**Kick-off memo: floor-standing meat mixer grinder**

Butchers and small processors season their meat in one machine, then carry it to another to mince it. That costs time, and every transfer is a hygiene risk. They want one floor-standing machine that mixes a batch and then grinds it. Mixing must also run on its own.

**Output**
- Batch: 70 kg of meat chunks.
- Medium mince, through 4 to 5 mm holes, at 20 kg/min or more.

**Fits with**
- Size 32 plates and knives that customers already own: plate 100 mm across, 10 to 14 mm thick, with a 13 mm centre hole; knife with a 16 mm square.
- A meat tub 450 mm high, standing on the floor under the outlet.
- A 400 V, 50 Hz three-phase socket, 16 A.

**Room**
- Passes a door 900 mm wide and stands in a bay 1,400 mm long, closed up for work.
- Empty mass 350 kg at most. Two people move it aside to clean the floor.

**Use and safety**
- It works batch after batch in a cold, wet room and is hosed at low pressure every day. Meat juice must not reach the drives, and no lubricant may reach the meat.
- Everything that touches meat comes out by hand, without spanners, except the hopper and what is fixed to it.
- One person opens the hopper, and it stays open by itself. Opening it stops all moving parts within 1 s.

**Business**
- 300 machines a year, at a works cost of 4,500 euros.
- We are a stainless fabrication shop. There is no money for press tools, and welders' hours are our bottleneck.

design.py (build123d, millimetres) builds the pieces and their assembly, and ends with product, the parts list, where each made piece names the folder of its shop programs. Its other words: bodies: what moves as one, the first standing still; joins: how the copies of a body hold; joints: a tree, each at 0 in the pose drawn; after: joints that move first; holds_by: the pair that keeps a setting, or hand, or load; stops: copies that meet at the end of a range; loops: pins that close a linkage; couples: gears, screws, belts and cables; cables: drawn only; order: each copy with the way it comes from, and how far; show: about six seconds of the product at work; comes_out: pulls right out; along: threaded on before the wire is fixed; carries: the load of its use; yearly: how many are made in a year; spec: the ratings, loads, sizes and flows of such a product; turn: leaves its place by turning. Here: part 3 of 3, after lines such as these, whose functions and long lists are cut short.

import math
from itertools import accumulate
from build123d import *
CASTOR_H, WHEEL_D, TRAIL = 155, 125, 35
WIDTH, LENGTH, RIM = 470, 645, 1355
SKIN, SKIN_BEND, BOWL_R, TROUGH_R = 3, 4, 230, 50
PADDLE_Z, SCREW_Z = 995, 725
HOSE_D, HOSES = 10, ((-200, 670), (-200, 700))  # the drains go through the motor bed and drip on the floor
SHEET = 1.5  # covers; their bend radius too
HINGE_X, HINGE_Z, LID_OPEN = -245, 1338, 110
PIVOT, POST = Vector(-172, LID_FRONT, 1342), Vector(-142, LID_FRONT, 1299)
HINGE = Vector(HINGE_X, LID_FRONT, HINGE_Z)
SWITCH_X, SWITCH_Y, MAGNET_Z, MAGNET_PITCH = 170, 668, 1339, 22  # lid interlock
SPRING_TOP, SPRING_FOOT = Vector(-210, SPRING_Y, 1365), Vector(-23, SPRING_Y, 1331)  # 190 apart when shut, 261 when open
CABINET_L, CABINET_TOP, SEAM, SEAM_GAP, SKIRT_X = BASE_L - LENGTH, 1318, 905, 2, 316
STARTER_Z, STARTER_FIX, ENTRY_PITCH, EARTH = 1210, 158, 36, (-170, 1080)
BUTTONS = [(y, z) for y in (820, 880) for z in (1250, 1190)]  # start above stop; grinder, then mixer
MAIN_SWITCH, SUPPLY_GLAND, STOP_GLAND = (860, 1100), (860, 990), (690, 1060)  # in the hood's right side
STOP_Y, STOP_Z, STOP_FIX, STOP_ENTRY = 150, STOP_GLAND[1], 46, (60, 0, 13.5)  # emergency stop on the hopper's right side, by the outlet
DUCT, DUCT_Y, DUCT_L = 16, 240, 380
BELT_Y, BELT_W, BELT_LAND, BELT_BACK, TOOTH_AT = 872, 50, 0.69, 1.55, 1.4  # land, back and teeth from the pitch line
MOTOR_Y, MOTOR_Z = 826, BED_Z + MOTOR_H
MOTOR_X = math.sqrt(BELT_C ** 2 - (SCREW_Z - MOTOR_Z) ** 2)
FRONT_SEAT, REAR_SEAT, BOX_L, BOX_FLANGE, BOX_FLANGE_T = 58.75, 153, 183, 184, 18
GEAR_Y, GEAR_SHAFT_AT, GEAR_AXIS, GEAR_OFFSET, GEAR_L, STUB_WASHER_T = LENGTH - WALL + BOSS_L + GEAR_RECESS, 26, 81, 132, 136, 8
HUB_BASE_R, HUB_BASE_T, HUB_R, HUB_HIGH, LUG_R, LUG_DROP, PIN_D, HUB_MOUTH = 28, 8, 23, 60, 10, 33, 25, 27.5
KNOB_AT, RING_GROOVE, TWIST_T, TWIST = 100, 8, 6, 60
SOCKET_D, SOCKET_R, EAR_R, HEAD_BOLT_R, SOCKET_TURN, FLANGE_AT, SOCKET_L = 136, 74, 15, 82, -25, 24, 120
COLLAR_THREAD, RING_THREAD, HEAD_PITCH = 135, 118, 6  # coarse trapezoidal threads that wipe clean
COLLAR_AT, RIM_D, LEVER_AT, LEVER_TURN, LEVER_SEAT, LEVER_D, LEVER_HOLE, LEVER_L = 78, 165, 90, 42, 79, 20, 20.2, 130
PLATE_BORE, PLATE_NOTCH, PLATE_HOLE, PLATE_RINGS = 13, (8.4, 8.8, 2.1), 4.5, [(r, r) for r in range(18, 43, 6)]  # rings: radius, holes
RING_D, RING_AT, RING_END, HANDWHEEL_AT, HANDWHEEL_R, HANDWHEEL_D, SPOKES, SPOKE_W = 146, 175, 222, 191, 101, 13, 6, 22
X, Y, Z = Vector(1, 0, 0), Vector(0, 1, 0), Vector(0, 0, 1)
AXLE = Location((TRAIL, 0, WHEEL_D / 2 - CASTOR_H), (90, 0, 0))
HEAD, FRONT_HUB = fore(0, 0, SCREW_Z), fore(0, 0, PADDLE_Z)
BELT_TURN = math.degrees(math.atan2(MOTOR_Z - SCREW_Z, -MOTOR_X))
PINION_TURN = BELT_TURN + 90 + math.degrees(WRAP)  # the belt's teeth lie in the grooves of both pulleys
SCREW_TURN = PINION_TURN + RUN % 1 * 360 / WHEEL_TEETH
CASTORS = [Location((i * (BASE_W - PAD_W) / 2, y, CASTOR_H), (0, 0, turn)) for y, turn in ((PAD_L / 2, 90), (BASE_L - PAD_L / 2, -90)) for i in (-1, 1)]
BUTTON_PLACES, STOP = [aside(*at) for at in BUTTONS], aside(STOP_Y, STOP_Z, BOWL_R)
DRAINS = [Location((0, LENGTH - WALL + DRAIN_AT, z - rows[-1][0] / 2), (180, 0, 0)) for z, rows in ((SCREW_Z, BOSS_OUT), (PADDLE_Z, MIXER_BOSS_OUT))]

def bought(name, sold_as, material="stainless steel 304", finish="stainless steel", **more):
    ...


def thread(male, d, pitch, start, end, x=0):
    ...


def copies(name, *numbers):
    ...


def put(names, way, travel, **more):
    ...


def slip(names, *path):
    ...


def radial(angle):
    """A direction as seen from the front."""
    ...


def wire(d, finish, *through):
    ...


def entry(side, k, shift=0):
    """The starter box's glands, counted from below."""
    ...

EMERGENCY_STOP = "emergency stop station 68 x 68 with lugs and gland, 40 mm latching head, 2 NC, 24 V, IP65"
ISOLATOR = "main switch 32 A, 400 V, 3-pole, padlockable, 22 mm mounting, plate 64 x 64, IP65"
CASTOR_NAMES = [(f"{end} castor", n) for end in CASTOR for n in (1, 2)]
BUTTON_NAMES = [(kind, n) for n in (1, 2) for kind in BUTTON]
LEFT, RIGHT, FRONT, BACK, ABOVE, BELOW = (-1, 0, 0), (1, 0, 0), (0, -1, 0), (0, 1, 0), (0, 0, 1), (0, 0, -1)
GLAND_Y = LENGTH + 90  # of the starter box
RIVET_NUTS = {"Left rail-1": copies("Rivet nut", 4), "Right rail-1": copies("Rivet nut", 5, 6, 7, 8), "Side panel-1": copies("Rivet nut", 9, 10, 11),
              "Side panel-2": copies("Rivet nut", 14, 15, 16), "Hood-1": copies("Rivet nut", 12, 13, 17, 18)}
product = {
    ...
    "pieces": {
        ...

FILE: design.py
        **bought("Emergency stop box", EMERGENCY_STOP, "abs", "yellow plastic", grams=140),
        **bought("Emergency stop head", EMERGENCY_STOP, "pa6", "red plastic", grams=14),
        **bought("Main switch plate", ISOLATOR, "abs", "yellow plastic", grams=25),
        **bought("Main switch knob", ISOLATOR, "pa6", "red plastic", grams=16),
        **bought("Main switch block", ISOLATOR, "pa6", "black plastic", grams=170),
        **bought("Lid switch", "coded magnetic safety switch M18, 24 V, two channels, closed by its magnet, with nut", "pa66", "red plastic", grams=40, threads=[thread(True, 18, 1, 0, -35)]),
        **bought("Switch nut", "lock nut M18 x 1", "pa66", "black plastic", grams=3, threads=[thread(False, 18, 1, 0, 4)]),
        **bought("Lid magnet", "coded actuator magnet 36 x 16 x 14, two M4 inserts", "pa66", "red plastic", grams=25, threads=[thread(False, 4, 0.7, 0, 9, s * MAGNET_PITCH / 2) for s in (-1, 1)]),
        **bought("Cable gland", "cable gland M25 x 1.5, cable 9 to 17 mm, nylon, IP68", "pa6", "light grey", grams=19, threads=[thread(True, 25, 1.5, 0, -10)]),
        **bought("Gland nut", "lock nut M25 x 1.5", "pa6", "light grey", grams=3, threads=[thread(False, 25, 1.5, 0, 6)]),
        **bought("Small gland", "cable gland M20 x 1.5, cable 6 to 12 mm, nylon, IP68", "pa6", "light grey", grams=11, threads=[thread(True, 20, 1.5, 0, -10)]),
        **bought("Small gland nut", "lock nut M20 x 1.5", "pa6", "light grey", grams=2, threads=[thread(False, 20, 1.5, 0, 6)]),

        **bought("Duct grommet", "grommet plug for square tube 16 x 1.5, cable 7 mm", "TPE", "black rubber", grams=2),
        **bought("Earth lug", "ring terminal M6, 2.5 mm2, earth", "copper", "tin", grams=1),
    },
    "bodies": {
        "frame": ["Left rail-1"],
        "rotor": ["Grinding motor shaft-1", "Motor pulley-1", "Set screw-1"],
        # Feed screw, knife, plate, cylinder and paddle only slide into place, and come out for washing once ring, collar and support are off
        "screw": ["Drive shaft-1", "Front bearing cone-1", "Bearing spacer-1", "Bearing cone-1", "Seal sleeve-1", "Key-1", "Screw pulley-1", "Shaft washer-1", "Shaft nut-1",
                  "Coupling-1", "Coupling seal-1", "Shear pin-1", "Feed screw-1", "Knife stud-1", "Knife-1"],
        "paddle": ["Mixing gear motor shaft-1", "Paddle stub-1", "Key-2", "Stub washer-1", "Stub bolt-1", "Coupling-2", "Coupling seal-2", "Shear pin-2", "Paddle shaft-1", "Paddle bush-1",
                   *copies("Paddle arm", 2), *copies("Paddle blade", 2)],
        "lid": ["Lid-1", "Shoulder screw-4", *copies("Pivot nut", 2), "Lid magnet-1", *copies("Magnet screw", 2), "Spring lug-1", "Gas spring tube stud-1"],
        "spring tube": ["Gas spring tube-1"],
        "spring rod": ["Gas spring rod-1"],
        "emergency stop": ["Emergency stop head-1"],
        "main switch": ["Main switch knob-1"],
        "stay": ["Stay-1"],
        "ring": ["Ring-1"],
        "collar": ["Collar-1", *copies("Lever", 2)],
        "support": ["Support pin-1", "Pin seal-1", "Twist arm-1", "Ball knob-1"],
        "thumb screw": ["Thumb screw-1"],
        **{f"{name} {part} {n}": [f"{name} {part}-{n}"] for name, n in CASTOR_NAMES for part in ("fork", "wheel")},
        **{f"{kind} {n}": [f"{kind} button-{n}"] for kind, n in BUTTON_NAMES},
    },
    "joins": [  # TIG welds; the studs are welded by capacitor discharge
        *[[b, a, "weld"] for a, others in {
            "Left rail-1": [*copies("End rail", 2), *copies("Leg", 1, 3), *copies("Castor pad", 1, 3), "Motor bed-1", "Bed rib-1"],
            "Right rail-1": [*copies("End rail", 2), *copies("Leg", 2, 4), *copies("Castor pad", 2, 4), "Motor bed-1", "Bed rib-1"],
            "Top rail-1": copies("Leg", 1, 2) + copies("Rail sleeve", 1, 2), "Top rail-2": copies("Leg", 3, 4) + copies("Rail sleeve", 3, 4),
            "Motor bed-1": ["End rail-2", "Tension bar-1", "Bed rib-1"], "Lid-1": ["Spring lug-1"], "Hood-1": ["Spring bracket-1"],
            "Front wall-1": [*copies("Wrapper", 2), "Trough-1", *copies("Rib", 2), "Hinge block-1", "Stay post-1", "Front hub-1", "Head pad-1"],
            "Rear wall-1": [*copies("Wrapper", 2), "Trough-1", "Hinge block-2", "Seal boss-1", "Mixer boss-1", *copies("Short stud", 11)],
            "Wrapper-2": ["Cable duct-1", *copies("Short stud", 12, 13)], "Trough-1": copies("Wrapper", 2), "Wrapper-1": copies("Hinge block", 2), "Motor cover-1": ["Vent plate-1"], "Support pin-1": ["Twist arm-1"],
            "Collar-1": copies("Lever", 2), "Head socket-1": ["Key pin-1"], "Cylinder-1": ["Plate pin-1"],
            "Paddle arm-1": ["Paddle shaft-1", "Paddle blade-1"], "Paddle arm-2": ["Paddle shaft-1", "Paddle blade-2"]}.items() for b in others],
        *[[a, b, "press"] for a, others in {
            "Seal boss-1": copies("Lip seal", 1, 3), "Mixer boss-1": copies("Lip seal", 2, 4), "Bearing box-1": ["Front bearing cup-1", "Bearing cup-1", "Grease seal-1"],
            "Drive shaft-1": ["Front bearing cone-1", "Bearing cone-1"], "Coupling-1": ["Shear pin-1"], "Coupling-2": ["Shear pin-2"], "Paddle shaft-1": ["Paddle bush-1"],
            "Cable duct-1": copies("Duct grommet", 2)}.items() for b in others],
        *[[a, b, "crimp"] for a, others in RIVET_NUTS.items() for b in others],
    ],
    "joints": [
        {"name": "motor", "type": "hinge", "on": "frame", "moves": "rotor", "at": [MOTOR_X, BELT_Y, MOTOR_Z], "axis": FRONT},
        {"name": "screw", "type": "hinge", "on": "frame", "moves": "screw", "at": [0, LENGTH + FRONT_SEAT, SCREW_Z], "axis": FRONT},
        {"name": "paddle", "type": "hinge", "on": "frame", "moves": "paddle", "at": [0, LENGTH, PADDLE_Z], "axis": FRONT},
        {"name": "lid", "type": "hinge", "on": "frame", "moves": "lid", "at": HINGE, "axis": FRONT, "range": [0, LID_OPEN], "holds_by": "hand"},  # its weight keeps it shut; above 60 degrees the gas spring lifts it to the stay
        {"name": "stay", "type": "hinge", "on": "lid", "moves": "stay", "at": PIVOT, "axis": FRONT},
        {"name": "spring tube", "type": "hinge", "on": "lid", "moves": "spring tube", "at": SPRING_TOP, "axis": FRONT},
        {"name": "spring rod", "type": "slide", "on": "spring tube", "moves": "spring rod", "at": SPRING_FOOT, "axis": (SPRING_FOOT - SPRING_TOP).normalized()},
        {"name": "emergency stop", "type": "slide", "on": "frame", "moves": "emergency stop", "at": STOP.position, "axis": LEFT, "range": [0, 5], "holds_by": ["Emergency stop head-1", "Emergency stop box-1"]},
        {"name": "main switch", "type": "hinge", "on": "frame", "moves": "main switch", "at": [WIDTH / 2, *MAIN_SWITCH], "axis": RIGHT, "range": [0, 90], "holds_by": ["Main switch knob-1", "Main switch plate-1"]},
        {"name": "ring", "type": "screw", "on": "frame", "moves": "ring", "at": [0, -RING_AT, SCREW_Z], "axis": FRONT, "pitch": HEAD_PITCH, "range": [0, 1080], "comes_out": True, "holds_by": ["Ring-1", "Plate-1"]},
        {"name": "collar", "type": "screw", "on": "frame", "moves": "collar", "at": [0, -SOCKET_L, SCREW_Z], "axis": FRONT, "pitch": HEAD_PITCH, "range": [0, 1260], "comes_out": True,
         "after": {"ring": 1080}, "holds_by": ["Collar-1", "Cylinder-1"]},
        {"name": "thumb screw", "type": "screw", "on": "frame", "moves": "thumb screw", "at": [0, -HUB_HIGH, PADDLE_Z - LUG_DROP], "axis": FRONT, "pitch": 1, "range": [0, 3600], "comes_out": True,
         "holds_by": ["Thumb screw-1", "Twist arm-1"]},
        {"name": "support", "type": "turn-slide", "on": "frame", "moves": "support", "at": [0, -HUB_HIGH, PADDLE_Z], "axis": FRONT, "range": {"turn": [-TWIST, 0], "slide": [0, 135]}, "comes_out": True,
         "after": {"thumb screw": 360, "support.turn": -TWIST}, "holds_by": ["Thumb screw-1", "Twist arm-1"]},
        *[{"name": f"{name} swivel {n}", "type": "hinge", "on": "frame", "moves": f"{name} fork {n}", "at": place.position, "axis": ABOVE} for (name, n), place in zip(CASTOR_NAMES, CASTORS)],
        *[{"name": f"{name} wheel {n}", "type": "hinge", "on": f"{name} fork {n}", "moves": f"{name} wheel {n}", "at": (place * AXLE).position, "axis": RIGHT} for (name, n), place in zip(CASTOR_NAMES, CASTORS)],
        *[{"name": f"{kind} {n}", "type": "slide", "on": "frame", "moves": f"{kind} {n}", "at": place.position, "axis": LEFT, "range": [0, 4]} for (kind, n), place in zip(BUTTON_NAMES, BUTTON_PLACES)],
    ],
    "stops": [{"joint": "lid", "at": 0, "between": ["Lid-1", "Wrapper-2"]}, {"joint": "lid", "at": LID_OPEN, "between": ["Stay-1", "Shoulder screw-3"]}],
    "loops": [{"between": ["stay", "frame"], "type": "slot", "at": POST, "axis": FRONT, "along": (POST - PIVOT).normalized()}, {"between": ["spring rod", "frame"], "at": SPRING_FOOT, "axis": FRONT}],
    "couples": [{"follows": "screw", "drive": "motor", "between": ["Screw pulley-1", "Motor pulley-1"], "belt": "Belt-1"}],
    "cables": [  # the supply cord is drawn without its length and its 16 A plug, and the control wires without their sheaths
        wire(14, "black rubber", ((345, SUPPLY_GLAND[0], 500), ABOVE), ((WIDTH / 2 + 40, *SUPPLY_GLAND), LEFT), ((WIDTH / 2 - 15, *SUPPLY_GLAND), LEFT),
             ((195, MAIN_SWITCH[0], MAIN_SWITCH[1] - 29), ABOVE)),  # supply: three phases, neutral and earth
        wire(14, "black rubber", ((200, MAIN_SWITCH[0] - 29, MAIN_SWITCH[1] + 15), FRONT), (entry(1, 0), LEFT)),  # main switch to starter
        wire(4, "green plastic", (entry(-1, 0), LEFT), ((EARTH[0], LENGTH + 1.4, EARTH[1] + 21), BELOW)),  # earth
        wire(9, "black rubber", (entry(-1, 1), LEFT), ((-190, GLAND_Y + 20, 1130), BELOW), ((-120, GEAR_Y + GEAR_AXIS, 930), BELOW), ((22, GEAR_Y + GEAR_AXIS, 822), RIGHT)),  # mixing motor: three phases and earth
        *[wire(d, "black rubber", (entry(-1, k), LEFT), ((-207, GLAND_Y + s, 1100), BELOW), ((-170, GLAND_Y + s, 650), BELOW), ((MOTOR_X - 60, MOTOR_Y - 110 + s, MOTOR_Z + 160), RIGHT))
          for d, k, s in ((12, 2, 0), (7, 3, 20))],  # grinding motor: three phases and earth; its brake: two leads
        wire(7, "black rubber", ((STOP * Pos(STOP_ENTRY)).position, BACK), *[((BOWL_R + DUCT / 2, y, STOP_Z), BACK) for y in (DUCT_Y, DUCT_Y + DUCT_L)], ((290, 665, STOP_Z), BACK),
             ((WIDTH / 2 + 30, *STOP_GLAND), LEFT), ((WIDTH / 2 - 15, *STOP_GLAND), LEFT), ((195, 705, 1130), ABOVE), (entry(1, 1), LEFT)),  # emergency stop: two channels, four leads
        *[wire(2, "red plastic", (entry(1, 2, s / 4), RIGHT), ((172, 780, z + s), BACK), ((WIDTH / 2 - SHEET - 50, y, z + s), RIGHT)) for y, z in BUTTONS for s in (-12, 12)],
        *[wire(2, "blue plastic", (entry(1, 3, s), RIGHT), ((SWITCH_X + s, SWITCH_Y, CABINET_TOP - 35), ABOVE)) for s in (-4.5, -1.5, 1.5, 4.5)],  # lid switch: two channels
        *[wire(HOSE_D, "white plastic", (drain.position - 24 * Z, BELOW), ((-80, y, drain.position.Z - 80), LEFT), ((x, y, 450), BELOW), ((x, y, CASTOR_H - 5), BELOW))
          for drain, (x, y) in zip(DRAINS, HOSES)],  # drain hoses
    ],
    "order": [
        {"put": ["Left rail-1"]}, put("End rail-1", FRONT, 80), put("End rail-2", BACK, 80), put("Right rail-1", RIGHT, 80), put("Motor bed-1", ABOVE, 80), put("Bed rib-1", BELOW, 50), put("Tension bar-1", ABOVE, 30),
        put(copies("Castor pad", 4), BELOW, 30), put(copies("Leg", 4), ABOVE, 30), put(copies("Top rail", 2), ABOVE, 80), put(copies("Rail sleeve", 4), ABOVE, 60),
        put(copies("Rivet nut", 8), ABOVE, 20),
        *[{"group": f"{name} {n}", "steps": [{"put": [f"{name} {part}-{n}" for part in ("head", "fork", "wheel")]}]} for name, n in CASTOR_NAMES],
        *[put(f"@{name} {n}", BELOW, 30) for name, n in CASTOR_NAMES],
        {"group": "hopper", "steps": [
            {"put": ["Rear wall-1"]}, put(["Seal boss-1", "Mixer boss-1"], BACK, 40), put(copies("Short stud", 11), BACK, 30), put("Trough-1", FRONT, 60),
            put(copies("Wrapper", 2), FRONT, 60), put("Front wall-1", FRONT, 60), put([*copies("Rib", 2), "Stay post-1", "Head pad-1"], FRONT, 30), put("Front hub-1", FRONT, 30),
            put(copies("Hinge block", 2), LEFT, 40), put(["Cable duct-1", *copies("Short stud", 12, 13)], RIGHT, 30), put(copies("Lip seal", 2), FRONT, 20), put(copies("Lip seal", 3, 4), BACK, 20),
            put("Duct grommet-1", FRONT, 15), put("Duct grommet-2", BACK, 10.5), put(copies("Drain fitting", 2), BELOW, 15), put(copies("Gear motor stud", 4), BACK, 20)]},
        put("@hopper", ABOVE, 30), slip(copies("Hopper bolt", 1, 3), (0, 0, 85), (-250, 0, 0)), slip(copies("Hopper bolt", 2, 4), (0, 0, 85), (250, 0, 0)), put(copies("Lock nut", 4), BELOW, 30),
        slip(["Grinding motor-1", "Grinding motor shaft-1"], (0, 0, 15), (0, 620, 0)), put(copies("Washer", 4), BELOW, 10), put(copies("Motor bolt", 4), BELOW, 45), put(copies("Lock nut", 5, 6, 7, 8), ABOVE, 20),
        put(copies("Jam nut", 2), ABOVE, 30), slip(copies("Tension bolt", 2), (-80, 0, 0), (0, 0, 80), (0, 500, 0)),
        {"group": "shaft", "steps": [{"put": ["Drive shaft-1"]}, put("Front bearing cone-1", BACK, 270), put("Bearing spacer-1", BACK, 250)]},
        {"group": "spindle", "steps": [
            {"put": ["Bearing box-1"]}, put("Front bearing cup-1", FRONT, 70), put("Bearing cup-1", BACK, 40), put("@shaft", FRONT, 320), put("Bearing cone-1", BACK, 150),
            put("Seal sleeve-1", BACK, 130), put("Grease seal-1", BACK, 130), put("Key-1", radial(-SCREW_TURN), 7), put("Grease nipple-1", LEFT, 15)]},
        put("@spindle", BACK, 110), slip(copies("Box screw", 1, 2), (0, -100, 0), (0, 0, -10), (300, 0, 0)), slip(copies("Box screw", 3, 4), (0, -100, 0), (0, 0, -10), (-300, 0, 0)),
        {"group": "mixer drive", "steps": [{"group": "stub", "steps": [{"put": ["Paddle stub-1"]}, put("Key-2", RIGHT, 15)]}, {"put": ["Mixing gear motor-1", "Mixing gear motor shaft-1"]},
                                           put("@stub", FRONT, 170), put("Stub washer-1", BACK, 10), put("Stub bolt-1", BACK, 35)]},
        put("@mixer drive", BACK, 350),
        slip(copies("Gear motor nut", 1, 4), (0, 10.5, 0), (250, 0, 0)), slip(copies("Gear motor nut", 2, 3), (0, 10.5, 0), (-250, 0, 0)),
        put("Screw pulley-1", BACK, 120), put("Shaft washer-1", BACK, 45), put("Shaft nut-1", BACK, 40),
        {"group": "belt", "steps": [{"put": ["Belt-1"]}, slip("Motor pulley-1", 100 * radial(-BELT_TURN), (0, 80, 0))]},
        put("@belt", BACK, 120), put("Set screw-1", radial(-PINION_TURN - 90), 15),
        put("Starter box-1", BACK, 30), put("Earth lug-1", BACK, 20), put(copies("Flange nut", 9, 10, 11), BACK, 20),
        put(["Emergency stop box-1", "Emergency stop head-1"], RIGHT, 20), put(copies("Flange nut", 12, 13), RIGHT, 20),
        {"group": "left panel", "steps": [{"put": ["Side panel-1"]}, put(RIVET_NUTS["Side panel-1"], BACK, 20)]},
        {"group": "right panel", "steps": [{"put": ["Side panel-2"]}, put(RIVET_NUTS["Side panel-2"], BACK, 20)]},
        slip("@left panel", (0, 18, 0), (-100, 0, 0)), slip("@right panel", (0, 18, 0), (100, 0, 0)),
        slip(copies("Cover screw", 3, 4), (0, 0, 20), (70, 0, 0), (0, 400, 0)), slip(copies("Cover screw", 7, 8), (0, 0, 20), (-70, 0, 0), (0, 400, 0)), put(copies("Flange nut", 1, 2, 5, 6), BACK, 320),
        {"group": "hood", "steps": [
            {"put": ["Hood-1"]}, put("Spring bracket-1", ABOVE, 20), put(RIVET_NUTS["Hood-1"], BACK, 20), put("Lid switch-1", ABOVE, 45), put("Switch nut-1", BELOW, 40),
            *[put([f"{kind} barrel-{n}", f"{kind} button-{n}"], RIGHT, 30) for kind, n in BUTTON_NAMES], *[put(f"{kind} contact block-{n}", LEFT, 30) for kind, n in BUTTON_NAMES],
            put(["Main switch plate-1", "Main switch knob-1"], RIGHT, 30), put("Main switch block-1", LEFT, 30),
            put(["Cable gland-1", "Small gland-1"], RIGHT, 20), put(["Gland nut-1", "Small gland nut-1"], LEFT, 20)]},
        slip("@hood", (0, 18, 0), (0, 0, 450)), put(copies("Flange nut", 3, 4, 7, 8), BACK, 320), put("Back panel-1", BACK, 40), put(copies("Back screw", 10), BACK, 20),
        {"group": "cover", "steps": [{"put": ["Motor cover-1"]}, put("Vent plate-1", FRONT, 260)]},
        slip("@cover", (0, -240, 0), (0, 0, 20), (-700, 0, 0)), put(copies("Cover screw", 1, 2, 5, 6), ABOVE, 18),
        {"group": "paddle", "steps": [
            {"put": ["Paddle shaft-1"]}, put("Paddle arm-1", ABOVE, 30), put("Paddle arm-2", BELOW, 30), put("Paddle blade-1", ABOVE, 40), put("Paddle blade-2", BELOW, 40),
            put("Paddle bush-1", FRONT, 30), put("Coupling seal-2", BACK, 30), put("Coupling-2", BACK, 40), put("Shear pin-2", RIGHT, 70)]},
        slip("@paddle", (0, -31, 0), (0, 0, 600)),
        {"group": "support", "steps": [{"put": ["Support pin-1"]}, put("Twist arm-1", BACK, 145), put("Pin seal-1", BACK, 90), put("Ball knob-1", FRONT, 20)]},
        put("@support", FRONT, 145), put("Thumb screw-1", FRONT, 25),
        {"group": "socket", "steps": [{"put": ["Head socket-1"]}, put("Key pin-1", radial(SOCKET_TURN + 90), 35), put("Head seal-1", BACK, 10)]},
        put("@socket", FRONT, 40), *[slip(f"Head {part}-{n}", (0, 60, 0), (x, 0, 0)) for part in ("washer", "bolt") for n, x in ((1, 250), (2, -250))],
        put(copies("Head washer", 3, 4), FRONT, 20), put(copies("Dome nut", 2), FRONT, 20),
        {"group": "cylinder", "steps": [{"put": ["Cylinder-1"]}, put("Plate pin-1", FRONT, 15)]},
        {"group": "collar", "steps": [{"put": ["Collar-1"]}, put("Lever-1", radial(LEVER_TURN + 180), 20), put("Lever-2", radial(LEVER_TURN), 20)]},
        {"group": "feed screw", "steps": [{"put": ["Feed screw-1"]}, put("Coupling seal-1", BACK, 30), put("Coupling-1", BACK, 40),
                                          put("Shear pin-1", radial(-SCREW_TURN), 70), put("Knife stud-1", FRONT, 30)]},
        put("@cylinder", FRONT, 130), put("@collar", FRONT, 140, lead=HEAD_PITCH, at=HEAD.position), put("@feed screw", FRONT, 860), put("Knife-1", FRONT, 50), put("Plate-1", FRONT, 40),

        put("Ring-1", FRONT, 60, lead=HEAD_PITCH, at=HEAD.position),
        {"group": "lid", "steps": [
            {"put": ["Lid-1"]}, put("Spring lug-1", BACK, 10), put("Lid magnet-1", BACK, 10), put(copies("Magnet screw", 2), FRONT, 12), put("Stay-1", FRONT, 10), put("Shoulder screw-4", FRONT, 20),
            put("Pivot nut-1", BACK, 15), put([f"Gas spring {part}-1" for part in ("tube stud", "tube", "rod", "rod stud")], BACK, 20), put("Pivot nut-2", FRONT, 15)]},
        put("@lid", ABOVE, 200), put(copies("Shoulder screw", 1, 3), FRONT, 20), put(["Shoulder screw-2", "Pivot nut-3"], BACK, 20),
    ],
    "show": [{"move": {"lid": LID_OPEN}, "seconds": 1}, {"move": {"lid": 0}, "seconds": 0.8},  # the lid's switch lets the motors run only while it is shut
             {"move": {"Start 1": 4, "Start 2": 4}, "seconds": 0.2}, {"move": {"Start 1": 0, "Start 2": 0}, "seconds": 0.2}, {"move": {"motor": 17400, "paddle": 288}, "seconds": 2, "steady": True},
             {"move": {"Stop 1": 4, "Stop 2": 4}, "seconds": 0.2}, {"move": {"Stop 1": 0, "Stop 2": 0}, "seconds": 0.2}, {"move": {"main switch": 90}, "seconds": 0.4}, {"move": {"lid": LID_OPEN}, "seconds": 1}],
    "carries": [{"on": ["Wrapper-1", "Wrapper-2", "Trough-1"], "newtons": 900}],
    "spec": {"volts": 400, "watts": 6250, "grams": 296000, "flows": [{"of": "meat", "in": [0, LENGTH / 2, RIM - 100], "out": [PLATE_RINGS[2][0], -RING_END + 8, SCREW_Z], "bore": 4}],
             "loads": [{"joint": "screw", "newton_metres": 230}, {"joint": "paddle", "newton_metres": 250}, {"in": "Cylinder-1", "bar": 16}]},
}
